**Kick-off: pneumatic in-plane swing clamp cylinder, 40 mm bore, 5 mm clamp stroke**

Builders of welding and assembly fixtures need to hold slotted parts from inside the slot. The head comes up through the slot, turns 90° to the right at constant height, then pulls straight down 5 mm. Release runs in reverse. We plan 4,000 a year.

**Work**
- Slot 18 × 26 mm, long side parallel to the port face.
- Top face 33 to 34 mm above our front face, up to 4° out of level across the slot. Both long edges must be held.
- If only one edge is found at full pressure, nothing may break.

**Performance**
- At least 450 N of pull at 0.5 MPa, after seal friction.
- Filtered, unoiled air at 0.15 to 1.0 MPa; 100 mm/s.
- Each end of the swing within 2°; height constant within 0.5 mm while turning.
- Dry indoor use with dust, -10 to 60 °C, greased for life.

**Interfaces**
- Two G1/8 ports on one face, worked by one outside 5/2 valve.
- Four M6 threads on a 40 mm square at both ends, or M5 bolts right through.
- Front mounting: a 20 mm plate with a 30 mm pilot hole; our pilot may not stand above the plate.
- 4 mm round reed switches, fitted from outside, must show both ends of travel.

**Limits**
- 60 × 65 mm across, 80 mm behind the front face, 48 mm above it.
- 650 g.
- Seals changed with hand tools.

**Making it**
Our shop turns, mills, grinds and assembles. Regular suppliers cast, forge, stamp, sinter, extrude, cold form, mould plastics and rubber, heat-treat and coat.

# The design

### What the air has to do

A 40 mm bore has 1,257 mm² and a 16 mm rod takes 201 mm² of it. The pull is 0.5 × 1,056 = 528 N, or 1,056 N at 1 MPa. Seals take an estimated 45 N, which leaves 483 N at 0.5 MPa. The rod also passes the 18 mm slot with 1 mm to spare each side.

The swing does no work. I allow 400 N mm for drag and inertia. The hard case is the lowest pressure: 0.15 × 1,257 − 45 = 144 N.

Three load cases size the steel: 1,056 N shared by two edges, 1,056 N on one edge, and a swing blocked at 1 MPa.

### One piston for a turn and a pull

| Choice | Option | Result at the brief's limits |
|---|---|---|
| Two motions | Cam between rod and body | The rod slides as it turns; the height is not constant |
| | Separate rotary drive | Needs its own air and sequence; we have two ports and one valve |
| | **Cam between piston and rod, rod held at height** | Chosen |
| Travel for 90° | 6 mm | 144 × 24 / 2π = 0.55 N m; drag leaves 27% for friction |
| | **12 mm** | 144 × 48 / 2π = 1.1 N m; leaves 64% |
| Piston | Ring, sealed on the rod | Needs a plain sealing length on the rod beyond the cam |
| | **Cup, closed below** | No seal on the rod |
| Head | Fixed bar | On a 4° face it bears on one edge |
| | **Rocker on a cross pin** | Both edges share the pull |
| Covers | Screws | 5 mm between the 42 mm seat and the 52 mm side, and the corners hold the mounting holes |
| | **Snap rings** | Fit inside the seat |

The piston travels 19.4 mm: 1.2 dwell, 12 swing, 1.2 dwell, 5 clamp.

### Turning without sinking

Two 4 mm rollers lie across the piston, 11 mm apart, and run on two twisted flats of the rod. Two dowels in the front cover stop the piston turning. Two square-nosed track pins stand in a ring groove in the rod and hold its height. The groove is 3.35 mm wide for a 3.2 mm nose, which allows 0.15 mm of height; the pins' holes add 0.04 mm and the front snap ring 0.1 mm, about 0.3 mm in all.

After 90° two keyways line up with the noses. The rollers land on shoulders at the foot of the flats and draw the rod down. On release the keyways prevent turning until the rod is up.

The straight dwells set both angles in steel, so the bumpers' give does not matter. Clamped, the keyways allow ±0.9°; pin and locking-screw play bring this to about ±1.3°. Released, the play of rollers, dowels and screw adds up to about ±1.2°.

If the swing is blocked at 1 MPa, each nose takes up to 1,257 / 2 = 628 N, on release. With a lever of 1.36 mm to the nose's root, that is 628 × 1.36 / 5.46 = 156 MPa. Each dowel takes 1,257 × 48 / 2π / 26 = 370 N. Over 13.7 mm of free length near the end of the swing, that is about 800 MPa in bending, which calls for hardened pins.

### Holding both edges

The rocker is 23 mm long, so each tip reaches 2.5 mm beyond the 18 mm slot. It tilts 6° each way. Its underside is 36.6 mm above the front face released and 31.6 mm clamped. Hanging on its stop, the low tip is at 35.4 mm. The highest work edge is at 34.8 mm, which leaves 0.4 mm after play.

With both tips loaded at 1 MPa, the 4 mm pin sees 1,056 × 1.4 / 6.28 = 235 MPa in bending. With one tip loaded, a heel of the rocker lands on the fork's floor 4.6 mm from the pin. The pin load rises to 1,056 × (1 + 11.5/4.6) = 3.7 kN, about 820 MPa. That is a mishap to survive, not a duty.

Fork and cam are cut on one rod, so no thread decides which way the rocker points. The rocker is 4.9 mm thick in a 5 mm slot, and its faces and the slot are ground after hardening. The slot guides it over 10.9 mm: 0.1 mm of play each side would add about 1° to the rod's 1.3° and miss the 2°, while 0.05 mm adds 0.5°.

### Pieces and how they are made

| Piece | Material | Process | What it asks of the shape |
|---|---|---|---|
| Body | aluminium 6063-T6 | extruded, sawn, bored, honed, hard anodised | Switch grooves and port rib run full length |
| Front cover | aluminium 6061-T6 | turned, milled, anodised | Plug and bores in one chucking |
| Rear cover | aluminium 6061-T6 | turned, anodised | All round |
| Piston | aluminium 6061-T6 | turned, drilled, reamed, hard anodised | Round, with straight holes |
| Rod | steel 16MnCr5 | turned, milled, case hardened, ground, blackened | Each cam face and its keyway in one holding; fork slot open to the grinding wheel |
| Track pins, 2 | steel 16MnCr5 | cold headed, case hardened, ground | Nose formed in the die |
| Rocker | stainless steel 420 | milled, reamed, hardened, ground | One flat outline |
| Rocker pin | stainless steel 420 | turned, hardened, ground | Plain, two grooves |
| Bumpers, 2 | TPU | injection moulded | Flat back at the parting |
| Label | PET | die cut | Flat |

Bought: snap rings, O-rings, rod seal with wiper, split wear ring, split magnet, bronze bush, dowels, dowel pins as rollers, a dog-point screw and E-clips.

Two things are to be settled before release: who hones the bore, which neither our shop nor the regular suppliers are listed for, and whether the shop's cycle times allow 4,000 a year.

### Air, seals and switches

At 100 mm/s the bore takes 126 cm³/s. Through a 2 mm throttle hole that is 40 m/s. The holes lie at 9.8 and 36.6 mm above the rear face, outside the piston seal's run of 13.3 to 32.7 mm (at its centre). A shallow relief takes the seal past the upper hole at assembly.

The seal is squeezed (2.5 − 2.2) / 2.5 = 12%. The worst snap-ring load is 1,385 N on 74 mm² of groove flank, or 19 MPa.

A ferrite ring on the piston works the switches. Two C-slots beside the rib take the 4 mm round type; three other faces have paired grooves. No cable or hose belongs to the unit.

### Building and resealing a cartridge

1. Fit seal, bush, dowels and O-ring to the front cover; fit seal, magnet and bumpers to the piston.
2. Put the rod's tail in the piston, slide in the rollers, and close the wear ring over their ends.
3. Lower the cover over the fork and insert the track pins.
4. Fit the rear cover and its ring to the body, then the cartridge.
5. Run in the locking screw with sealant, and fit the front ring.
6. Add rocker, pin, clips and label.

For service, the screw and front ring come out and the cartridge follows. A body mounted by its front face must first leave the plate. The rod seal also needs the rocker and its pin off, and the rear O-ring comes out from the rear face.

### Check against the brief

| Target | Verdict |
|---|---|
| 40 mm bore, 90° right, 5 mm stroke | Met |
| Height within 0.5 mm; angles within 2° | Height met on paper: about 0.3 mm. Angle not settled: 1.3° at the rod and 0.5° from the rocker's play in the fork, 1.3 + 0.5 = 1.8° at nominal sizes; the tolerances of keyways, noses and fork slot must be added up and fit in the last 0.2°, and the angle is still to be measured at the rocker |
| 450 N at 0.5 MPa | Not yet shown: 483 N with seal friction estimated at 45 N; it may reach 528 − 450 = 78 N, and has to be measured before release |
| 0.15 to 1.0 MPa | To be tested; the swing may need 0.17 MPa if friction reaches 0.25, which would miss the limit; its 12 mm of travel would then have to grow |
| 100 mm/s, temperature, dust, grease for life | To be tested |
| Work height, 4°, slot | Met: 0.4 mm swing clearance, 6°, 23.5 mm across the rocker's corners |
| One edge at 1 MPa | To be tested: 820 MPa in the pin |
| Ports, mounting, pilot | Met: two G1/8 on the rib, M6 on a 40 mm square at both ends, 5.3 mm right through for M5; the pilot is 18 mm high for a 20 mm plate, and 29.9 mm across, as a full 30 mm might not enter the hole |
| Reed switches | To be tested |
| 60 × 65, 80 and 48 mm | Met: 52 × 57.5, 69 and 43 mm |
| 650 g | Estimated 575 g; to be weighed |
| Seals with hand tools | Drawn for it: a 3 mm hex key for the screw, and an 11 mm gap to pry each snap ring out by; a trial reseal must confirm it |

Trade-offs, of which the last two are still open:
- Only 4.1 mm of dowel is engaged at the bottom of the stroke, though the keyways hold the angle there.
- The 5.3 mm through holes leave the M6 threads 65% of their height.
- The front ring groove has 2.0 mm of edge where it needs 1.8.
- The rollers' contact on the shoulders is estimated at 1 GPa at full pressure; wear needs a life test.
- A switch stays on over about 8 mm of piston travel, so it cannot tell a gripped part from an empty stroke. The buyer has to be asked whether the fixture needs that signal; if so, it needs a sensor of its own.

design.py (build123d, millimetres) builds the pieces and their assembly, and ends with product, the parts list, where each made piece names the folder of its shop programs. Its other words: bodies: what moves as one, the first standing still; joins: how the copies of a body hold; joints: a tree, each at 0 in the pose drawn; after: joints that move first; holds_by: the pair that keeps a setting, or hand, or load; flexible: thin and springy; stops: copies that meet at the end of a range; loops: pins that close a linkage; order: each copy with the way it comes from, and how far; show: about six seconds of the product at work; stands: false if it is held, hung or bolted down; mounted: what a wall, door or bench holds; along: threaded on before the wire is fixed; part_of: the larger machine; carries: the load of its use; yearly: how many are made in a year; spec: the ratings, loads, sizes and flows of such a product; turn: leaves its place by turning; drives: what moves each axis; tools: tool points with their payload.

FILE: design.py
"""In-plane swing clamp cylinder: 40 mm bore, 90 degree swing to the right without lift, 5 mm clamp stroke.

The piston is a closed cup over the rod's tail. Air at the upper port drives it down, and its two rollers run along two
twisted flats and turn the rod, which the same air and the square noses of the track pins keep up. The twist ends in a
dwell that lines two keyways up with the noses; then the rollers land on the rod's shoulders and draw it down. Air at the
lower port undoes both in reverse, and a second dwell fixes the released angle.
Drawn released, where the swing begins; names that end in _Z are heights above the rear face.
"""
from math import cos, pi, radians, sin, sqrt, tan

from build123d import *


# Motion
BORE = 40
SWING = 90
CLAMP_STROKE = 5
SWING_STROKE, DWELL = 12, 1.2  # piston travel that makes the swing, and that it runs on at each end of it
LEAD = SWING_STROKE * 360 / SWING
OVERRUN = 0.7  # room past each end of the stroke, into which the bumpers give
TILT = 6  # of the rocker, each way
WORKING_MPA, MOST_MPA = 0.5, 1.0
SWING_DRAG = 400  # N mm of seal friction and inertia, an estimate; the swing does no work

# Fits and edges
SLIP, COATED_SLIP, HARD_SLIP = 0.04, 0.1, 0.1  # the second leaves room for anodising, the third for hardening
BUSH_PRESS, DOWEL_PRESS = 0.04, 0.02
EDGE, MOUTH = 0.3, 0.5  # chamfers
LEAD_IN = 20  # degrees, where the piston seal enters the bore and the rod's tail the piston
DRILL_POINT = 140
M6, M6_PITCH = 6, 1

# Body
SQUARE, BODY_L, BEVEL = 52, 69, 2.5
RIB_TOP, RIB_FOOT, RIB_H = 16, 21.4, 5.5
RIB_Y = SQUARE / 2 + RIB_H
PROFILE_R = 0.5
GROOVE_LAND, GROOVE_MOUTH, GROOVE_FLOOR, GROOVE_DEPTH, GROOVE_R = 2.2, 8, 9.6, 3, 1.2  # twin switch grooves
SLOT_X, SLOT_Y, SLOT_D, SLOT_MOUTH = 12.4, 23.3, 4.3, 3.4  # C-slots for 4 mm round reed switches
MOUNT_PITCH, MOUNT_THREAD, MOUNT_THREAD_L, MOUNT_HOLE = 40, M6, 10, 5.3  # M6 at both ends, or M5 bolts right through (ISO 273 fine)
MOUNT_CBORE, MOUNT_CBORE_L = 9, 7
PORT_D, PORT_PITCH, PORT_DRILL = 9.728, 0.907, 8.8  # G1/8 to ISO 228
PORT_THREAD_L, PORT_DEPTH, THROTTLE_D = 7.5, 9, 2
RELEASE_PORT_Z, CLAMP_PORT_Z, LOCK_Z = 8.5, 33.5, 55
RELEASE_THROTTLE_Z, CLAMP_THROTTLE_Z = 9.8, 36.6  # off their ports' centres, beyond the piston seal's run
RELIEF_W = 1.2  # floor of the ring relief that takes the piston seal past the upper throttle at assembly
SEAT_D, SEAT_LEAD, SEAT_LEAD_L = 42, 0.4, 0.7  # the lead-in is wider than a cover's O-ring
REAR_STEP_Z, FRONT_STEP_Z, STEP_LEAD = 8.5, 51.5, 1.2
# Flat-wire snap ring SB 42: with no lugs it closes round the boss, and its shallow groove wants an edge margin of 1.8
RING_GROOVE_D, RING_GROOVE_W, RING_T, RING_WALL = 43.2, 1.6, 1.5, 2.3
RING_GAP = 30  # degrees; the gap faces the ports
FRONT_RING_Z = 65.4

# Locking screw, ISO 4028 M6x10: its dog point keeps the front cover, and so the swing, square to the body. It is run in
# until its shoulder touches, backed off a quarter turn, and held and made airtight by anaerobic thread sealant.
LOCK_D, LOCK_L, DOG_D, DOG_L, LOCK_KEY = M6, 10, 4, 3, 3
DOG_SLOT_W, DOG_SLOT_L, DOG_SLOT_FLOOR, POCKET_R = 4.1, 6.5, 16.5, 1.5  # the dog touches only the slot's flanks

# Static seals
CORD, GLAND_W, GLAND_DEPTH, COVER_ORING = 1.5, 2, 1.15, 39
COVER_GLAND_D = SEAT_D - 2 * GLAND_DEPTH

# Front cover
COVER_D = SEAT_D - COATED_SLIP
LOCK_TIP_Y = COVER_D / 2 + M6_PITCH / 4 - DOG_L
BOSS_D, BOSS_H, BOSS_R = 30 - COATED_SLIP, 18, 1  # the pilot, for a 30 mm hole
PLUG_L = FRONT_RING_Z - FRONT_STEP_Z
COVER_L = BODY_L + BOSS_H - FRONT_STEP_Z
COVER_GLAND_AT = 9.5  # above the track pins and the locking screw, so the O-ring crosses no hole on its way in
ROD_D = 16
ROD_HOLE = ROD_D + 0.4
BUSH_D, BUSH_L, BUSH_SEAT_L = 18, 15, 29  # ISO 3547 wrapped bush, above the rod's keyways
BUSH_Z = FRONT_STEP_Z + BUSH_SEAT_L - BUSH_L
ROD_SEAL_D, ROD_SEAL_H, ROD_SEAL_W, ROD_SEAL_AT, SEAL_LIP = 22, 3.6, 4, 30, 0.25
DOWEL_D, DOWEL_L, DOWEL_R, DOWEL_IN = 4, 35, 13, 11  # midway between the cover's bore and the piston's grooves
DOWEL_SEAT_D, DOWEL_SEAT_L = DOWEL_D - DOWEL_PRESS, DOWEL_IN + 0.6
DIAGONAL = 45  # dowels and followers stand so far round from the track pins, and clear of the locking screw
SIDES = (0, 180)

# Track pins
TRACK_Z, PIN_HOLE = 57, 5  # the metal under the pins takes the rod's thrust while it swings
PIN_D = PIN_HOLE - SLIP
KEY_W, KEY_L, KEY_TIP, KEY_R = 3.2, 2.2, 6.3, 0.25  # the square nose, its tip from the rod's axis, and its corners
PIN_HEAD_D, PIN_HEAD_T, PIN_HEAD_FLATS, PIN_SEAT = 7, 1.5, 5.4, 19.1  # a flat under the cover's ledge keeps the nose square
LEDGE_AT = TRACK_Z - FRONT_STEP_Z + (PIN_HEAD_FLATS + COATED_SLIP) / 2
TRACK_PIN_L = PIN_SEAT + PIN_HEAD_T - KEY_TIP

# Piston group, heights from the piston's underside
BUMPER_D, BUMPER_T, BUMPER_PROUD, NOTCH_W, NOTCHES = 38, 2, 0.5, 7, 6
LIP_BORE, LIP_T, LIP_GROOVE_D, LIP_GROOVE_W, PAD_BORE = 32.6, 0.9, 33.2, 1, 34.4  # a bumper's lip snaps into a groove
SPIGOT_L = BUMPER_T - BUMPER_PROUD
CUP_D, CUP_L, CUP_FLOOR = 32, 4.5, 2  # the closed end, which dips into the rear cover
RIM_AT = CUP_L + SPIGOT_L
LOWEST_Z = REAR_STEP_Z + BUMPER_PROUD - CUP_L
PISTON_Z = LOWEST_Z + CLAMP_STROKE + DWELL + SWING_STROKE
PISTON_L = FRONT_STEP_Z - BUMPER_PROUD - DWELL - PISTON_Z
PISTON_D, WAIST_D, HUB_D = 39.6, 38.4, 34  # air passes along the waist
PISTON_BORE, AIRWAY_D, AIRWAY_LEAD = ROD_D + COATED_SLIP - SLIP, 16.6, 0.8  # the wider mouth lets air down to the rod's tail
SEAL_AT, SEAL_W, SEAL_SEAT_D, SEAL_CORD, WAIST_AT = 7.2, 3.2, 35.6, 2.5, 11.4
MAGNET_AT, MAGNET_D, MAGNET_BORE, MAGNET_W, MAGNET_GAP = 12.4, 39, 33, 6, 0.5  # strong enough for reed switches in the C-slots
GUIDE_D, GUIDE_L = DOWEL_D + COATED_SLIP, 24.5
FOLLOWER_D, FOLLOWER_L, FOLLOWER_X, FOLLOWER_HOLE = 4, 32, 5.5, 4.06  # rollers that lie across the bore, each side of the rod
FOLLOWER_AT = PISTON_L - 5
FOLLOWER_Z = PISTON_Z + FOLLOWER_AT
WEAR_W, WEAR_T, WEAR_GAP, RING_PLAY = 5, 1.5, 3, 0.1  # it shuts the rollers in, and air passes through its gap
WEAR_AT, WEAR_SEAT_D = FOLLOWER_AT - WEAR_W / 2, BORE - COATED_SLIP - 2 * WEAR_T

# Rear cover
REAR_T, REAR_BOSS_D, REAR_BOSS_L = 4, 36, 4  # the snap ring closes round the boss
REAR_Z = REAR_STEP_Z - REAR_T
REAR_RECESS_D, REAR_RECESS_L = CUP_D + 0.6, REAR_STEP_Z - LOWEST_Z + OVERRUN

# Rod
ROD_TAIL_Z, SHOULDER_Z, ROD_TOP_Z = 27, 100, 112
ROD_L = ROD_TOP_Z - ROD_TAIL_Z
TAIL_LEAD, VENT_FLATS = 0.8, 14.6  # two flats let air past the tail
# The cam faces are crowned, so that a roller bears this far from their middle and clear of their edges
CAM_PLAY, CAM_CROWN, CAM_BEARS_AT = 0.05, 0.1, 5.6
CAM_LOW_Z, CAM_HIGH_Z = FOLLOWER_Z - SWING_STROKE - DWELL, FOLLOWER_Z + DWELL + OVERRUN  # of a roller's centre
TRACK_W, TRACK_FLOOR_D, TRACK_R = KEY_W + 0.15, 11.4, 0.5  # ring groove
KEYWAY_W, KEYWAY_FLOOR = KEY_W + 0.25, 5.8  # wider than the play that the dwell leaves
KEYWAY_L = CLAMP_STROKE + OVERRUN + KEY_W / 2 + POCKET_R - KEY_R  # from the middle of the ring groove

# Fork, in one piece with the rod
HEAD_D, HEAD_FLATS, HEAD_BLEND, FORK_W, FORK_FLOOR_Z, FORK_R = 12, 11, 1, 5, 101.5, 0.5
NECK_Z = SHOULDER_Z + (ROD_D - SLIP - HEAD_D) / 2
PIVOT_Z, PIVOT_D, PIVOT_L = 105.5, 4, 14.4
PIVOT_HOLE = PIVOT_D + HARD_SLIP
CLIP_GROOVE, CLIP_D, CLIP_T, CLIP_PLAY, CLIP_TURN = 3.2, 7, 0.6, 0.05, 55  # DIN 6799 3.2
CLIP_Y = HEAD_FLATS / 2 + CLIP_PLAY

# Rocker, heights from its pin
ROCKER_PLAY = 0.05  # each side in the fork; it adds to the swing's error, so both are ground after hardening
ROCKER_L, ROCKER_T, ROCKER_CREST, ROCKER_TOP = 23, FORK_W - 2 * ROCKER_PLAY, 11.4, 5.8
TIP_UNDER, TIP_H, STEM_W, STEM_R = 0.1, 3, 11.2, 1.6
HEEL_W, BELLY = 1.2, 3.85  # only a heel, at the stem's edge, lands on the fork's floor
HEEL_EDGE = 0.5  # chamfers that clear the fork's corners

# Label
LABEL_W, LABEL_H, LABEL_T, LABEL_R, LABEL_X, LABEL_Z = 8.6, 30, 0.1, 0.5, -19, 33.5

FROM_BASE = (Align.CENTER, Align.CENTER, Align.MIN)


def lead_in(length):
    """How far a seal's lead-in of that length stands off the diameter, a side."""
    return length * tan(radians(LEAD_IN))


def point_of(d):
    """Length of a drill's point."""
    return d / 2 / tan(radians(DRILL_POINT / 2))


def half_section(points):
    """Half of a round piece's section, from (radius, height) corners."""
    with BuildSketch(Plane.XZ) as section:
        with BuildLine():
            Polyline(*points, close=True)
        make_face()
    return section.sketch


def bit(steps):
    """The shape of a stepped hole that runs down from z = 0, from (diameter, depth) corners."""
    corners = [(d / 2, -depth) for d, depth in steps]
    floor = [(0, corners[-1][1])] if corners[-1][0] else []
    with BuildPart() as hole:
        revolve(half_section([(0, 0), *corners, *floor]), Axis.Z)
    return hole.part


def blind_hole(d, depth):
    """A reamed hole with a broken mouth, ending in the drill's point."""
    return bit([(d + 2 * EDGE, 0), (d, EDGE), (d, depth), (0, depth + point_of(d))])


def rib_plane(z, y=RIB_Y):
    """Looks out of the port side at that height."""
    return Plane(origin=(0, -y, z), x_dir=(1, 0, 0), z_dir=(0, -1, 0))


def radial(side, z, r):
    """Looks away from the axis, at that angle, height and radius; its x points down."""
    return Location((0, 0, z), (0, 0, side)) * Location((r, 0, 0), (0, 90, 0))


def body_section():
    """The outside of the extrusion."""
    half = SQUARE / 2
    with BuildSketch() as groove:
        run = (GROOVE_FLOOR - GROOVE_MOUTH) / GROOVE_DEPTH
        Polygon((GROOVE_LAND / 2, half + 1), (GROOVE_LAND / 2, half - GROOVE_DEPTH), (GROOVE_FLOOR, half - GROOVE_DEPTH),
                (GROOVE_MOUTH - run, half + 1), align=None)
        fillet(groove.vertices().sort_by(Axis.X)[-1], GROOVE_R)
        fillet(groove.vertices().group_by(Axis.Y)[0].sort_by(Axis.X)[0], PROFILE_R)
        mirror(about=Plane.YZ)
    with BuildSketch() as section:
        Rectangle(SQUARE, SQUARE)
        chamfer(section.vertices(), BEVEL)
        Polygon((-RIB_FOOT / 2, -half), (-RIB_TOP / 2, -RIB_Y), (RIB_TOP / 2, -RIB_Y), (RIB_FOOT / 2, -half), align=None)
        for side in (90, 0, -90):  # the left face's grooves repeat on the back and right faces
            add(groove.sketch, rotation=side, mode=Mode.SUBTRACT)
        with Locations((-SLOT_X, -SLOT_Y), (SLOT_X, -SLOT_Y)):
            Circle(SLOT_D / 2, mode=Mode.SUBTRACT)
            Rectangle(SLOT_MOUTH, half - SLOT_Y, align=(Align.CENTER, Align.MAX), mode=Mode.SUBTRACT)
        fillet([v for v in section.vertices() if max(abs(v.X), abs(v.Y)) > half - 0.01], PROFILE_R)
    return section.sketch


def bore_profile():
    """The body's inside, from the rear face to the front, without the ring grooves and the relief."""
    seat, bore = SEAT_D / 2, BORE / 2
    return [(seat + SEAT_LEAD, 0), (seat, SEAT_LEAD_L), (seat, REAR_STEP_Z), (bore, REAR_STEP_Z), (bore, FRONT_STEP_Z - STEP_LEAD),
            (bore + lead_in(STEP_LEAD), FRONT_STEP_Z), (seat, FRONT_STEP_Z), (seat, BODY_L - SEAT_LEAD_L), (seat + SEAT_LEAD, BODY_L)]


def relief_profile():
    """The shallow ring that the upper throttle opens into; it also leads air round the wear ring as this passes."""
    bore, floor, half = BORE / 2, BORE / 2 + lead_in(STEP_LEAD), RELIEF_W / 2
    return [(r, CLAMP_THROTTLE_Z + z) for r, z in ((bore, -half - STEP_LEAD), (floor, -half), (floor, half), (bore, half + STEP_LEAD))]


def make_body():
    """The extrusion with its stepped bore, ring grooves, mounting holes and ports."""
    thread_end = MOUNT_CBORE_L + MOUNT_THREAD_L
    mounting = bit([(MOUNT_CBORE + 2 * MOUTH, 0), (MOUNT_CBORE, MOUTH), (MOUNT_CBORE, MOUNT_CBORE_L), (MOUNT_THREAD, MOUNT_CBORE_L),
                    (MOUNT_THREAD, thread_end), (MOUNT_HOLE, thread_end), (MOUNT_HOLE, BODY_L / 2 + 1)])
    through = RIB_Y - BORE / 2 + 1
    port = bit([(PORT_D + 2 * EDGE, 0), (PORT_D, EDGE), (PORT_D, PORT_THREAD_L), (PORT_DRILL, PORT_THREAD_L), (PORT_DRILL, PORT_DEPTH)])
    throttle = bit([(THROTTLE_D, 0), (THROTTLE_D, through)])
    lock = bit([(LOCK_D + 2 * EDGE, 0), (LOCK_D, EDGE), (LOCK_D, through)])
    inside = bore_profile()
    with BuildPart() as body:
        extrude(body_section(), BODY_L)
        revolve(half_section([(0, 0), *inside[:4], *relief_profile(), *inside[4:], (0, BODY_L)]), Axis.Z, mode=Mode.SUBTRACT)
        with Locations(-Plane.XY.offset(REAR_Z), Plane.XY.offset(FRONT_RING_Z)):
            Cylinder(RING_GROOVE_D / 2, RING_GROOVE_W, align=FROM_BASE, mode=Mode.SUBTRACT)
            with Locations((0, 0, -SEAT_LEAD)):  # eases the O-ring past the groove's idle flank
                Cone(SEAT_D / 2, SEAT_D / 2 + SEAT_LEAD, SEAT_LEAD, align=FROM_BASE, mode=Mode.SUBTRACT)
        with Locations(Plane.XY.offset(BODY_L), -Plane.XY), GridLocations(MOUNT_PITCH, MOUNT_PITCH, 2, 2):
            add(mounting, mode=Mode.SUBTRACT)
        with Locations(rib_plane(RELEASE_PORT_Z), rib_plane(CLAMP_PORT_Z)):
            add(port, mode=Mode.SUBTRACT)
        with Locations(rib_plane(RELEASE_THROTTLE_Z), rib_plane(CLAMP_THROTTLE_Z)):
            add(throttle, mode=Mode.SUBTRACT)
        with Locations(rib_plane(LOCK_Z)):
            add(lock, mode=Mode.SUBTRACT)
    return body.part


def gland(r, start, width, floor_d):
    """Corners of a groove in a round face of radius r, going up."""
    return [(r, start), (floor_d / 2, start), (floor_d / 2, start + width), (r, start + width)]


def make_front_cover():
    """Plug and boss, from its inner face: it carries the bush, the rod seal, the track pins and the dowels."""
    r, bush, hole = COVER_D / 2, BUSH_D / 2, ROD_HOLE / 2
    seat = blind_hole(DOWEL_SEAT_D, DOWEL_SEAT_L)
    with BuildPart() as cover:
        revolve(half_section([
            (bush + EDGE, 0), (r - EDGE, 0), (r, EDGE), *gland(r, COVER_GLAND_AT, GLAND_W, COVER_GLAND_D),
            (r, PLUG_L - EDGE), (r - EDGE, PLUG_L), (BOSS_D / 2, PLUG_L), (BOSS_D / 2, COVER_L), (hole, COVER_L),
            *reversed(gland(hole, ROD_SEAL_AT, ROD_SEAL_W, ROD_SEAL_D)), (hole, BUSH_SEAT_L), (bush, BUSH_SEAT_L), (bush, EDGE)]), Axis.Z)
        fillet(cover.edges().group_by(Axis.Z)[-1].sort_by(SortBy.LENGTH)[-1], BOSS_R)
        with PolarLocations(DOWEL_R, 2, DIAGONAL), Locations(-Plane.XY):
            add(seat, mode=Mode.SUBTRACT)
        with PolarLocations(PIN_SEAT, 2):  # rebates for the track pins' heads
            Box(r, COVER_D, LEDGE_AT, align=(Align.MIN, Align.CENTER, Align.MIN), mode=Mode.SUBTRACT)
        with Locations((0, 0, TRACK_Z - FRONT_STEP_Z)):
            Cylinder(PIN_HOLE / 2, SEAT_D, rotation=(0, 90, 0), mode=Mode.SUBTRACT)
        with BuildSketch(), Locations((0, -DOG_SLOT_FLOOR)):
            RectangleRounded(DOG_SLOT_W, r, POCKET_R, align=(Align.CENTER, Align.MAX))
        extrude(amount=DOG_SLOT_L, mode=Mode.SUBTRACT)
    return cover.part


def make_rear_cover():
    """From the face that lies on the snap ring. It is dished, to take the piston's closed end."""
    r, boss, recess, floor = COVER_D / 2, REAR_BOSS_D / 2, REAR_RECESS_D / 2, REAR_T - REAR_RECESS_L
    with BuildPart() as cover:
        revolve(half_section([
            (0, -REAR_BOSS_L), (boss - EDGE, -REAR_BOSS_L), (boss, EDGE - REAR_BOSS_L), (boss, 0), (r - EDGE, 0), (r, EDGE),
            *gland(r, (REAR_T - GLAND_W) / 2, GLAND_W, COVER_GLAND_D), (r, REAR_T - EDGE), (r - EDGE, REAR_T),
            (recess + EDGE, REAR_T), (recess, REAR_T - EDGE), (recess, floor + MOUTH), (recess - MOUTH, floor), (0, floor)]), Axis.Z)
    return cover.part


def cam_angle(z, eased=False):
    """How far round the rod a roller stands when its centre is at that height: a left-hand helix between two dwells.
    Eased, the two corners are rounded; a cam face clears both paths, so it has no edge for the roller to ride over."""
    def ramp(run):
        return (run + DWELL) ** 2 / (4 * DWELL) if eased and abs(run) < DWELL else max(run, 0)

    down = FOLLOWER_Z - z
    return DIAGONAL + (ramp(down) - ramp(down - SWING_STROKE)) * 360 / LEAD


def cam_offset(across):
    """From the rod's axis to the centre of a ball of the roller's size that lies on the cam face, so far from its middle."""
    return FOLLOWER_X - CAM_PLAY - CAM_CROWN * (1 - (across / CAM_BEARS_AT) ** 2) ** 2


def cam_tool():
    """The room that a roller sweeps out of the rod: a twisted flat, which runs out into a rounded shoulder at each end."""
    r, half, outside, steps, stations = FOLLOWER_D / 2, ROD_D / 2, ROD_D / 2 + 1, 30, 20
    rise = (CAM_HIGH_Z - CAM_LOW_Z) / steps
    path = [(z, cam_angle(z, eased)) for k in range(steps * stations + 1) for z in [CAM_LOW_Z + k * rise / stations] for eased in (False, True)]

    def face(z, across):
        turns = [(sqrt(r ** 2 - (z - at) ** 2), radians(angle - cam_angle(z, True))) for at, angle in path if abs(z - at) < r]
        return min((cam_offset(across * cos(turn) - (FOLLOWER_X - reach) * sin(turn)) - reach - across * sin(turn)) / cos(turn) for reach, turn in turns)

    run_out = [r * sin(radians(angle)) for angle in (16, 32, 48, 64, 82)]
    levels = [*(CAM_LOW_Z - z for z in reversed(run_out)), *(CAM_LOW_Z + k * rise for k in range(steps + 1)), *(CAM_HIGH_Z + z for z in run_out)]
    with BuildPart() as room:
        for z in levels:
            with BuildSketch(Location((0, 0, z - ROD_TAIL_Z), (0, 0, cam_angle(z, True)))):
                with BuildLine():
                    edge = Spline(*((face(z, across), across) for across in range(-round(half), round(half) + 1)))
                    Polyline(edge @ 1, (outside, half), (outside, -half), edge @ 0)
                make_face()
        loft()
    return room.part


def keyway_tool():
    """The shape of a keyway, from its floor outward; it runs along -x from the middle of the ring groove, and its mouth is rounded."""
    with BuildPart() as keyway:
        with BuildSketch() as plan:
            Rectangle(KEYWAY_L, KEYWAY_W, align=(Align.MAX, Align.CENTER))
            Rectangle(TRACK_W / 2, 2 * KEYWAY_W, align=(Align.MAX, Align.CENTER))
            fillet(plan.vertices().group_by(Axis.X)[1].sort_by(Axis.Y)[1:3], KEY_R)
            fillet(plan.vertices().group_by(Axis.X)[0], POCKET_R)
        extrude(amount=ROD_D / 2)
        floor = keyway.edges().group_by(Axis.Z)[0]
        fillet([edge for edge in floor if edge.center().X < 0.01 - TRACK_W / 2], TRACK_R)
    return keyway.part


def make_rod():
    """From its tail: the two cam faces, the ring groove with its keyways, the plain length that bush and seal run on, and the fork."""
    r, neck = (ROD_D - SLIP) / 2, HEAD_D / 2
    track, shoulder, cone, floor, pivot = (z - ROD_TAIL_Z for z in (TRACK_Z, SHOULDER_Z, NECK_Z, FORK_FLOOR_Z, PIVOT_Z))
    cam, keyway = cam_tool(), keyway_tool()
    with BuildPart() as rod:
        revolve(half_section([(0, 0), (r - lead_in(TAIL_LEAD), 0), (r, TAIL_LEAD), *gland(r, track - TRACK_W / 2, TRACK_W, TRACK_FLOOR_D),
                              (r, shoulder), (neck, cone), (neck, ROD_L - EDGE), (neck - EDGE, ROD_L), (0, ROD_L)]), Axis.Z)
        fillet(rod.edges().filter_by(GeomType.CIRCLE).filter_by_position(Axis.Z, shoulder - 0.01, cone + 0.01), HEAD_BLEND)
        fillet([edge for edge in rod.edges().filter_by(GeomType.CIRCLE) if edge.radius < r - 1 and abs(edge.center().Z - track) < TRACK_W], TRACK_R)
        for side in SIDES:
            add(cam, rotation=(0, 0, side), mode=Mode.SUBTRACT)
            with Locations(radial(side + SWING, track, KEYWAY_FLOOR)):
                add(keyway, mode=Mode.SUBTRACT)
        with GridLocations(0, VENT_FLATS + r, 1, 2):
            Box(ROD_D, r, CAM_LOW_Z - ROD_TAIL_Z, align=FROM_BASE, mode=Mode.SUBTRACT)
        with BuildSketch(Plane.YZ), Locations((0, floor)), GridLocations((HEAD_FLATS + FORK_W) / 2, 0, 3, 1):  # the slot, and flats for the clips
            RectangleRounded(FORK_W, ROD_L, FORK_R, align=(Align.CENTER, Align.MIN))
        extrude(amount=ROD_D / 2, both=True, mode=Mode.SUBTRACT)
        with Locations((0, 0, pivot)):
            Cylinder(PIVOT_HOLE / 2, ROD_D, rotation=(90, 0, 0), mode=Mode.SUBTRACT)
    return rod.part


def make_piston():
    """A cup over the rod's tail, closed below, so it needs no seal on the rod. It slides on the dowels and carries each roller at both ends."""
    r, waist, hub, cup, bore, airway = (d / 2 for d in (PISTON_D, WAIST_D, HUB_D, CUP_D, PISTON_BORE, AIRWAY_D))
    guide = blind_hole(GUIDE_D, GUIDE_L)
    with BuildPart() as piston:
        revolve(half_section([
            (0, 0), (cup - MOUTH, 0), (cup, MOUTH), (cup, CUP_L), (hub - EDGE, CUP_L), (hub, CUP_L + EDGE),
            *gland(hub, RIM_AT - LIP_GROOVE_W, LIP_GROOVE_W, LIP_GROOVE_D)[:3], (r, RIM_AT), *gland(r, SEAL_AT, SEAL_W, SEAL_SEAT_D),
            (r, WAIST_AT), (waist, WAIST_AT), *gland(waist, MAGNET_AT, MAGNET_W, MAGNET_BORE), *gland(waist, WEAR_AT, WEAR_W, WEAR_SEAT_D),
            *gland(waist, PISTON_L - SPIGOT_L, LIP_GROOVE_W, LIP_GROOVE_D)[:3], (hub, PISTON_L - SPIGOT_L + LIP_GROOVE_W),
            (hub, PISTON_L - EDGE), (hub - EDGE, PISTON_L), (airway + EDGE, PISTON_L), (airway, PISTON_L - EDGE),
            (airway, FOLLOWER_AT + AIRWAY_LEAD), (bore, FOLLOWER_AT), (bore, CUP_FLOOR), (0, CUP_FLOOR)]), Axis.Z)
        with Locations((0, 0, PISTON_L)), GridLocations(2 * DOWEL_R, 0, 2, 1):
            add(guide, mode=Mode.SUBTRACT)
        with Locations((0, 0, FOLLOWER_AT)), GridLocations(2 * FOLLOWER_X, 0, 2, 1):
            Cylinder(FOLLOWER_HOLE / 2, BORE, rotation=(90, 0, 0), mode=Mode.SUBTRACT)
    return piston.part


def make_track_pin():
    """From its tip. Its square nose lies flat in the ring groove, and then in a keyway."""
    with BuildPart() as pin:
        with BuildSketch():
            RectangleRounded(KEY_W, KEY_W, KEY_R)
        extrude(amount=KEY_L)
        with Locations((0, 0, KEY_L)):
            Cylinder(PIN_D / 2, TRACK_PIN_L - KEY_L, align=FROM_BASE)
        with BuildSketch(Plane.XY.offset(TRACK_PIN_L)):
            Circle(PIN_HEAD_D / 2)
            Rectangle(PIN_HEAD_FLATS, PIN_HEAD_D + 1, mode=Mode.INTERSECT)
        extrude(amount=-PIN_HEAD_T)
    return pin.part


def rocker_outline():
    """Two tips that bear on the work, and a stem whose heels land flat on the floor of the fork."""
    tip, stem, tilt = ROCKER_L / 2, STEM_W / 2, radians(TILT)
    heel = [(x, (FORK_FLOOR_Z - PIVOT_Z) / cos(tilt) + x * tan(tilt)) for x in (stem - HEEL_W, stem)]
    right = [*heel, (stem, TIP_UNDER), (tip, TIP_UNDER), (tip, TIP_UNDER + TIP_H), (ROCKER_CREST / 2, ROCKER_TOP)]
    left = [(-x, y) for x, y in reversed(right)]
    with BuildSketch() as outline:
        Polygon((0, -BELLY), *right, *left, align=None)
        fillet([v for v in outline.vertices() if abs(v.Y - TIP_UNDER) < 0.01 and abs(v.X) < tip - 1], STEM_R)
    return outline.sketch


def make_rocker():
    with BuildPart() as rocker:
        extrude(rocker_outline(), ROCKER_T / 2, both=True)
        chamfer([edge for edge in rocker.edges().filter_by(Axis.Z, reverse=True) if edge.center().Y < 1 - BELLY], HEEL_EDGE)
        Hole(PIVOT_HOLE / 2)
    return rocker.part


def make_rocker_pin():
    r = PIVOT_D / 2
    upper = [*gland(r, CLIP_Y, CLIP_T + CLIP_PLAY, CLIP_GROOVE), (r, PIVOT_L / 2 - EDGE), (r - EDGE, PIVOT_L / 2), (0, PIVOT_L / 2)]
    with BuildPart() as pin:
        revolve(half_section([*((x, -z) for x, z in reversed(upper)), *upper]), Axis.Z)
    return pin.part


def make_bumper():
    """Stretched over the piston's hub until its lip drops into the groove. The notches let air past while it lies on a cover."""
    r, lip, pad = BUMPER_D / 2, LIP_BORE / 2, PAD_BORE / 2
    with BuildPart() as bumper:
        revolve(half_section([(lip, 0), (r, 0), (r, BUMPER_T), (pad, BUMPER_T), (pad, LIP_T), (lip, LIP_T)]), Axis.Z)
        with Locations((0, 0, LIP_T)), PolarLocations(HUB_D / 2, NOTCHES):
            Box(NOTCH_W, NOTCH_W, BUMPER_T, align=FROM_BASE, mode=Mode.SUBTRACT)
    return bumper.part


def make_label():
    with BuildPart() as label:
        with BuildSketch():
            RectangleRounded(LABEL_W, LABEL_H, LABEL_R)
        extrude(amount=LABEL_T)
    return label.part


# Bought parts

def sleeve(outer, inner, length):
    with BuildPart() as ring:
        Cylinder(outer / 2, length, align=FROM_BASE)
        Hole(inner / 2)
    return ring.part


def make_bush():
    with BuildPart() as bush:
        add(sleeve(BUSH_D + BUSH_PRESS, ROD_D, BUSH_L))
        chamfer(bush.edges().filter_by(GeomType.CIRCLE), EDGE)
    return bush.part


def split_ring(outer, inner, length, gap):
    with BuildPart() as ring:
        add(sleeve(outer, inner, length))
        with Locations((0, -outer / 2)):
            Box(gap, outer, 4 * length, mode=Mode.SUBTRACT)
    return ring.part


def make_magnet():
    return split_ring(MAGNET_D, MAGNET_BORE, MAGNET_W - RING_PLAY, MAGNET_GAP)


def make_wear_ring():
    return split_ring(BORE - COATED_SLIP, WEAR_SEAT_D, WEAR_W - RING_PLAY, WEAR_GAP)


def make_oring(bore, cord):
    with BuildPart() as ring:
        Torus((bore + cord) / 2, cord / 2)
    return ring.part


def make_rod_seal():
    """U-cup with its lips toward the pressure, and a wiping edge on its back."""
    inner, outer, height = ROD_D / 2, ROD_SEAL_D / 2, ROD_SEAL_H
    middle = (inner + outer) / 2
    with BuildPart() as seal:
        revolve(half_section([
            (inner - SEAL_LIP, 0.5), (inner + 0.5, 0), (middle, height / 2), (outer - 0.5, 0), (outer + SEAL_LIP, 0.5), (outer, height / 2),
            (outer, height), (inner - SEAL_LIP / 2, height), (inner + SEAL_LIP, height * 0.7)]), Axis.Z)
    return seal.part


def make_retaining_ring():
    """A plain band with no lugs; its gap lets it close to well under the seat."""
    r = RING_GROOVE_D / 2
    return split_ring(2 * r, 2 * (r - RING_WALL), RING_T, 2 * r * sin(radians(RING_GAP / 2)))


def make_e_clip():
    with BuildPart() as clip:
        with BuildSketch():
            Circle(CLIP_D / 2)
            Circle(CLIP_GROOVE / 2, mode=Mode.SUBTRACT)
            with BuildSketch(mode=Mode.SUBTRACT):  # the reliefs between its three claws
                Circle(CLIP_D * 0.35)
                Rectangle(CLIP_D, CLIP_GROOVE * 0.4, mode=Mode.SUBTRACT)
                Rectangle(CLIP_D, CLIP_D, align=(Align.MIN, Align.CENTER), mode=Mode.SUBTRACT)
            throat = CLIP_GROOVE * 0.42
            Polygon((0, -throat), (throat, -throat), (CLIP_D / 2, -CLIP_D / 3), (CLIP_D / 2, CLIP_D / 3), (throat, throat), (0, throat),
                    align=None, mode=Mode.SUBTRACT)
        extrude(amount=CLIP_T)
    return clip.part


def ground_pin(d, length):
    with BuildPart() as pin:
        Cylinder(d / 2, length, align=FROM_BASE)
        chamfer(pin.edges().filter_by(GeomType.CIRCLE), MOUTH)
    return pin.part


def make_dowel():
    return ground_pin(DOWEL_D, DOWEL_L)


def make_follower():
    return ground_pin(FOLLOWER_D, FOLLOWER_L)


def make_locking_screw():
    r, shank = LOCK_D / 2, LOCK_L - DOG_L
    with BuildPart() as screw:
        revolve(half_section([(0, 0), (r - MOUTH, 0), (r, -MOUTH), (r, MOUTH - shank), (r - MOUTH, -shank), ((DOG_D - SLIP) / 2, -shank),
                              ((DOG_D - SLIP) / 2, -LOCK_L), (0, -LOCK_L)]), Axis.Z)
        with BuildSketch():
            RegularPolygon(LOCK_KEY / 2, 6, major_radius=False)
        extrude(amount=-LOCK_KEY, mode=Mode.SUBTRACT)
    return screw.part


def at(z, turn=0):
    return Location((0, 0, z), (0, 0, turn))


if __name__ == "__main__":
    ring, bumper, cover_oring = make_retaining_ring(), make_bumper(), make_oring(COVER_ORING, CORD)
    follower, track_pin, dowel, clip = make_follower(), make_track_pin(), make_dowel(), make_e_clip()
    pivot = Location((0, 0, PIVOT_Z), (90, 0, 0))
    assembly = Compound(children=[
        at(0) * make_body(),  # Body-1
        at(FRONT_STEP_Z) * make_front_cover(),  # Front cover-1
        at(REAR_Z) * make_rear_cover(),  # Rear cover-1
        at(FRONT_RING_Z) * ring,  # Retaining ring-1
        at(REAR_Z - RING_T) * ring,  # Retaining ring-2
        at(FRONT_STEP_Z + COVER_GLAND_AT + GLAND_W / 2) * cover_oring,  # Cover O-ring-1
        at(REAR_Z + REAR_T / 2) * cover_oring,  # Cover O-ring-2
        at(BUSH_Z) * make_bush(),  # Bush-1
        at(FRONT_STEP_Z + ROD_SEAL_AT + ROD_SEAL_W - ROD_SEAL_H) * make_rod_seal(),  # Rod seal-1
        *[radial(side, TRACK_Z, KEY_TIP) * track_pin for side in SIDES],  # Track pin
        *[at(FRONT_STEP_Z + DOWEL_IN - DOWEL_L, DIAGONAL + side) * Location((DOWEL_R, 0, 0)) * dowel for side in SIDES],  # Dowel
        rib_plane(LOCK_Z, LOCK_TIP_Y + LOCK_L).location * make_locking_screw(),  # Locking screw-1
        Location((LABEL_X, -SQUARE / 2, LABEL_Z), (90, 0, 0)) * make_label(),  # Label-1
        at(ROD_TAIL_Z) * make_rod(),  # Rod-1
        pivot * make_rocker_pin(),  # Rocker pin-1
        *[pivot * at(z, -CLIP_TURN) * clip for z in (CLIP_Y, -CLIP_Y - CLIP_T)],  # E-clip
        pivot * at(0, TILT) * make_rocker(),  # Rocker-1
        at(PISTON_Z, DIAGONAL) * make_piston(),  # Piston-1
        at(PISTON_Z + WEAR_AT, DIAGONAL) * make_wear_ring(),  # Wear ring-1
        at(PISTON_Z + SEAL_AT + SEAL_W / 2) * make_oring(BORE - 2 * SEAL_CORD, SEAL_CORD),  # Piston seal-1
        at(PISTON_Z + MAGNET_AT) * make_magnet(),  # Magnet-1
        *[at(FOLLOWER_Z, DIAGONAL + side) * Location((FOLLOWER_X, FOLLOWER_L / 2, 0), (90, 0, 0)) * follower for side in SIDES],  # Follower
        at(PISTON_Z + PISTON_L - SPIGOT_L) * bumper,  # Bumper-1
        Location((0, 0, PISTON_Z + RIM_AT), (180, 0, 0)) * bumper,  # Bumper-2
    ])

PULL, MOST_PULL = (round(mpa * pi / 4 * (BORE ** 2 - ROD_D ** 2)) for mpa in (WORKING_MPA, MOST_MPA))
UP, DOWN = [0, 0, 1], [0, 0, -1]
ACROSS = [-sin(radians(DIAGONAL)), cos(radians(DIAGONAL)), 0]  # the way the rollers lie


def thread(male, d, pitch, start, end):
    return {"male": male, "d": d, "pitch": pitch, "from": start, "to": end}


product = {
    "name": "In-plane swing clamp cylinder, 40 bore, 5 stroke, with rocker head",
    "yearly": 4000,
    "pieces": {
        "Body": {"folder": "body", "material": "aluminium 6063-T6", "finish": "aluminium"},
        "Front cover": {"folder": "front_cover", "material": "aluminium 6061-T6", "finish": "aluminium"},
        "Rear cover": {"folder": "rear_cover", "material": "aluminium 6061-T6", "finish": "aluminium"},
        "Piston": {"folder": "piston", "material": "aluminium 6061-T6", "finish": "aluminium"},
        "Rod": {"folder": "rod", "material": "case-hardening steel 16MnCr5", "finish": "blackened steel"},
        "Track pin": {"folder": "track_pin", "material": "case-hardening steel 16MnCr5", "finish": "steel"},
        "Rocker": {"folder": "rocker", "material": "stainless steel 420", "finish": "stainless steel"},
        "Rocker pin": {"folder": "rocker_pin", "material": "stainless steel 420", "finish": "stainless steel"},
        "Bumper": {"folder": "bumper", "material": "TPU", "finish": "black rubber"},
        "Label": {"folder": "label", "material": "PET", "finish": "#fafaff plastic"},
        "Retaining ring": {"bought": "internal retaining ring (snap ring) SB 42x1.5", "material": "spring steel", "finish": "blackened steel", "flexible": True},
        "Cover O-ring": {"bought": "ORING 39x1.5", "material": "rubber NBR"},
        "Piston seal": {"bought": "ORING 35x2.5", "material": "rubber NBR"},
        # Rod seal, wear ring and magnet are a supplier's mouldings to these sizes, not a standard's
        "Rod seal": {"bought": "polyurethane rod seal with wiper 16x22x3.6", "material": "TPU", "finish": "black rubber"},
        "Wear ring": {"bought": "split piston guide ring 40x37x5", "material": "acetal (POM)", "finish": "white plastic", "flexible": True},
        "Magnet": {"bought": "split rubber-bonded ferrite ring magnet 39x33x6, axial, Br 240 mT", "material": "rubber NBR", "finish": "dark grey plastic", "grams": 7},
        "Bush": {"bought": "wrapped bronze bush ISO 3547 16x18x15", "material": "phosphor bronze", "finish": "bronze"},
        "Dowel": {"bought": "hardened dowel pin ISO 8734 4x35", "material": "bearing steel 100Cr6", "finish": "steel"},
        "Follower": {"bought": "hardened dowel pin ISO 8734 4x32", "material": "bearing steel 100Cr6", "finish": "steel"},
        "Locking screw": {"bought": "dog point set screw ISO 4028 M6x10", "material": "alloy steel 42CrMo4", "finish": "blackened steel",
                          "threads": [thread(True, LOCK_D, M6_PITCH, [0, 0, 0], [0, 0, DOG_L - LOCK_L])]},
        "E-clip": {"bought": "DIN6799 3.2", "finish": "stainless steel"},
    },
    # Bore, seals, cam, rollers, track and dowels are greased for life with lithium grease, NLGI 2; the air needs no oil.
    # The followers and the rocker pin are free to turn in their holes; they are listed with what carries them
    "bodies": {
        "frame": ["Body-1"],
        "rod": ["Rod-1", "Rocker pin-1", "E-clip-1", "E-clip-2"],
        "piston": ["Piston-1", "Wear ring-1", "Piston seal-1", "Magnet-1", "Follower-1", "Follower-2", "Bumper-1", "Bumper-2"],
        "rocker": ["Rocker-1"],
    },
    "joins": [
        ["Bush-1", "Front cover-1", "press"], ["Dowel-1", "Front cover-1", "press"], ["Dowel-2", "Front cover-1", "press"],
        ["Bumper-1", "Piston-1", "snap"], ["Bumper-2", "Piston-1", "snap"],
        ["Label-1", "Body-1", "glue"],
        ["Locking screw-1", "Body-1", "glue"],
    ],
    # The rod's turn is the swing and its slide the clamp stroke. One piston works both: the helix ties it to the rod,
    # and the dowels in their guides keep it from turning.
    # At each end of the helix the piston runs on through a dwell, up to its bumper or down to the rod's shoulders
    "joints": [
        {"name": "clamp", "type": "turn-slide", "on": "frame", "moves": "rod", "at": [0, 0, BUSH_Z + BUSH_L / 2], "axis": DOWN,
         "range": {"turn": [0, SWING], "slide": [0, CLAMP_STROKE]}, "after": {"clamp.turn": SWING}},
        {"name": "helix", "type": "screw", "on": "rod", "moves": "piston", "at": [0, 0, FOLLOWER_Z], "axis": UP, "pitch": -LEAD, "range": [0, SWING]},
        {"name": "rocker", "type": "hinge", "on": "rod", "moves": "rocker", "at": [0, 0, PIVOT_Z], "axis": [0, 1, 0], "range": [0, 2 * TILT],
         "holds_by": "load"},
    ],
    "loops": [{"between": ["frame", "piston"], "type": "slot", "at": [DOWEL_R * ACROSS[1], -DOWEL_R * ACROSS[0], FOLLOWER_Z],
               "axis": [ACROSS[1], -ACROSS[0], 0], "along": UP}],
    # The dwells fix both end angles in steel, however far a bumper gives
    "stops": [
        *[{"joint": "clamp.turn", "at": angle, "between": ["Follower-1", "Rod-1"]} for angle in (0, SWING)],
        {"joint": "clamp.slide", "at": 0, "between": ["Rod-1", "Track pin-1"]},
        {"joint": "clamp.slide", "at": CLAMP_STROKE, "between": ["Bumper-2", "Rear cover-1"]},
        *[{"joint": "rocker", "at": angle, "between": ["Rocker-1", "Rod-1"]} for angle in (0, 2 * TILT)],
    ],
    # Supply: filtered air at 0.15 to 1 MPa from an outside 5/2 valve; the upper port clamps, the lower releases. Nothing in it is electric.
    # The one piston drives the swing too, but is listed once, on the clamp stroke, at its theoretical pull; seals take about 45 N
    "drives": [{"joint": "clamp.slide", "by": ["Body-1", "Piston-1"], "rated": PULL, "peak": MOST_PULL, "speed": 100}],
    # It lifts nothing: its load is the clamp force, which the two tips share
    "tools": [{"on": "Rocker-1", "at": [x, 0, PIVOT_Z], "payload_kg": 0} for x in (-ROCKER_L / 2, ROCKER_L / 2)],
    "carries": [{"on": ["Rocker-1"], "newtons": MOST_PULL, "way": UP}],
    "show": [
        {"move": {"clamp.turn": SWING}, "seconds": 1.5},
        {"move": {"clamp.slide": CLAMP_STROKE, "rocker": TILT}, "seconds": 1},
        {"move": {"rocker": TILT + 3}, "seconds": 0.5},
        {"move": {"rocker": TILT}, "seconds": 0.5},
        {"move": {"clamp.slide": 0}, "seconds": 1},
        {"move": {"clamp.turn": 0, "rocker": 0}, "seconds": 1.5},
    ],
    "spec": {
        "size": [SQUARE, SQUARE + RIB_H, ROD_TOP_Z],
        "grams": 575,
        "mates": [["Body-1", "G1/8"], ["Body-1", "M6"], ["Body-1", f"holes {MOUNT_PITCH}"]],
        # The air pushes the piston along the helix; its pull is given as the torque that this makes
        "work": [{"drive": "helix", "by": "fluid", "out": "clamp.turn", "travel": SWING, "newtons": SWING_DRAG, "rated": round(PULL * LEAD / (2 * pi))}],
        # The worst case for the rocker: only one tip finds the work
        "loads": [{"in": "Body-1", "bar": 10 * MOST_MPA}, {"on": "Rocker-1", "newtons": MOST_PULL, "way": UP, "at": [ROCKER_L / 2 - 1, 0, PIVOT_Z + 1]}],
        "flows": [{"of": "air", "bar": 10 * MOST_MPA, "in": [0, 1 - RIB_Y, CLAMP_PORT_Z], "out": [0, ROD_D / 2 - 1, TRACK_Z], "bore": 1.8},
                  {"of": "air", "bar": 10 * MOST_MPA, "in": [0, 1 - RIB_Y, RELEASE_PORT_Z], "out": [0, 0, REAR_STEP_Z], "bore": 1.8}],
    },
    "order": [
        {"group": "cover", "steps": [
            {"put": ["Front cover-1"]},
            {"put": ["Rod seal-1"], "from": UP, "travel": 10},
            {"put": ["Bush-1"], "from": DOWN, "travel": 30},
            {"put": ["Dowel-1", "Dowel-2"], "from": DOWN, "travel": 15},
            {"put": ["Cover O-ring-1"], "from": UP, "travel": 28}]},
        {"group": "piston", "steps": [
            {"put": ["Piston-1"]},
            {"put": ["Piston seal-1"], "from": DOWN, "travel": 12},
            {"put": ["Magnet-1"], "from": UP, "travel": 16},
            {"put": ["Bumper-1"], "from": UP, "travel": 5},
            {"put": ["Bumper-2"], "from": DOWN, "travel": 8}]},
        {"group": "cartridge", "steps": [
            {"put": ["@piston"]},
            {"put": ["Rod-1"], "from": UP, "travel": 25},
            {"put": ["Follower-1", "Follower-2"], "from": ACROSS, "travel": 38},
            {"put": ["Wear ring-1"], "from": UP, "travel": 72},
            {"put": ["@cover"], "from": UP, "travel": 86},
            {"put": ["Track pin-1"], "from": [1, 0, 0], "travel": 18},
            {"put": ["Track pin-2"], "from": [-1, 0, 0], "travel": 18}]},
        {"group": "rear", "steps": [
            {"put": ["Rear cover-1"]},
            {"put": ["Cover O-ring-2"], "from": UP, "travel": 6}]},
        {"put": ["Body-1"]},
        {"put": ["@rear"], "from": DOWN, "travel": 10},
        {"put": ["Retaining ring-2"], "from": DOWN, "travel": 6},
        {"put": ["@cartridge"], "from": UP, "travel": 50},
        {"put": ["Locking screw-1"], "from": [0, -1, 0], "travel": 16},
        {"put": ["Retaining ring-1"], "from": UP, "travel": 50},
        {"put": ["Rocker-1"], "from": UP, "travel": 12},
        {"put": ["Rocker pin-1"], "from": [0, -1, 0], "travel": 16},
        {"put": ["E-clip-1", "E-clip-2"], "from": [-cos(radians(CLIP_TURN)), 0, sin(radians(CLIP_TURN))], "travel": 12},
        {"put": ["Label-1"], "from": [0, -1, 0], "travel": 10},
    ],
    "stands": False,
    "mounted": ["Body-1"],
    "part_of": "welding or assembly fixture",
}
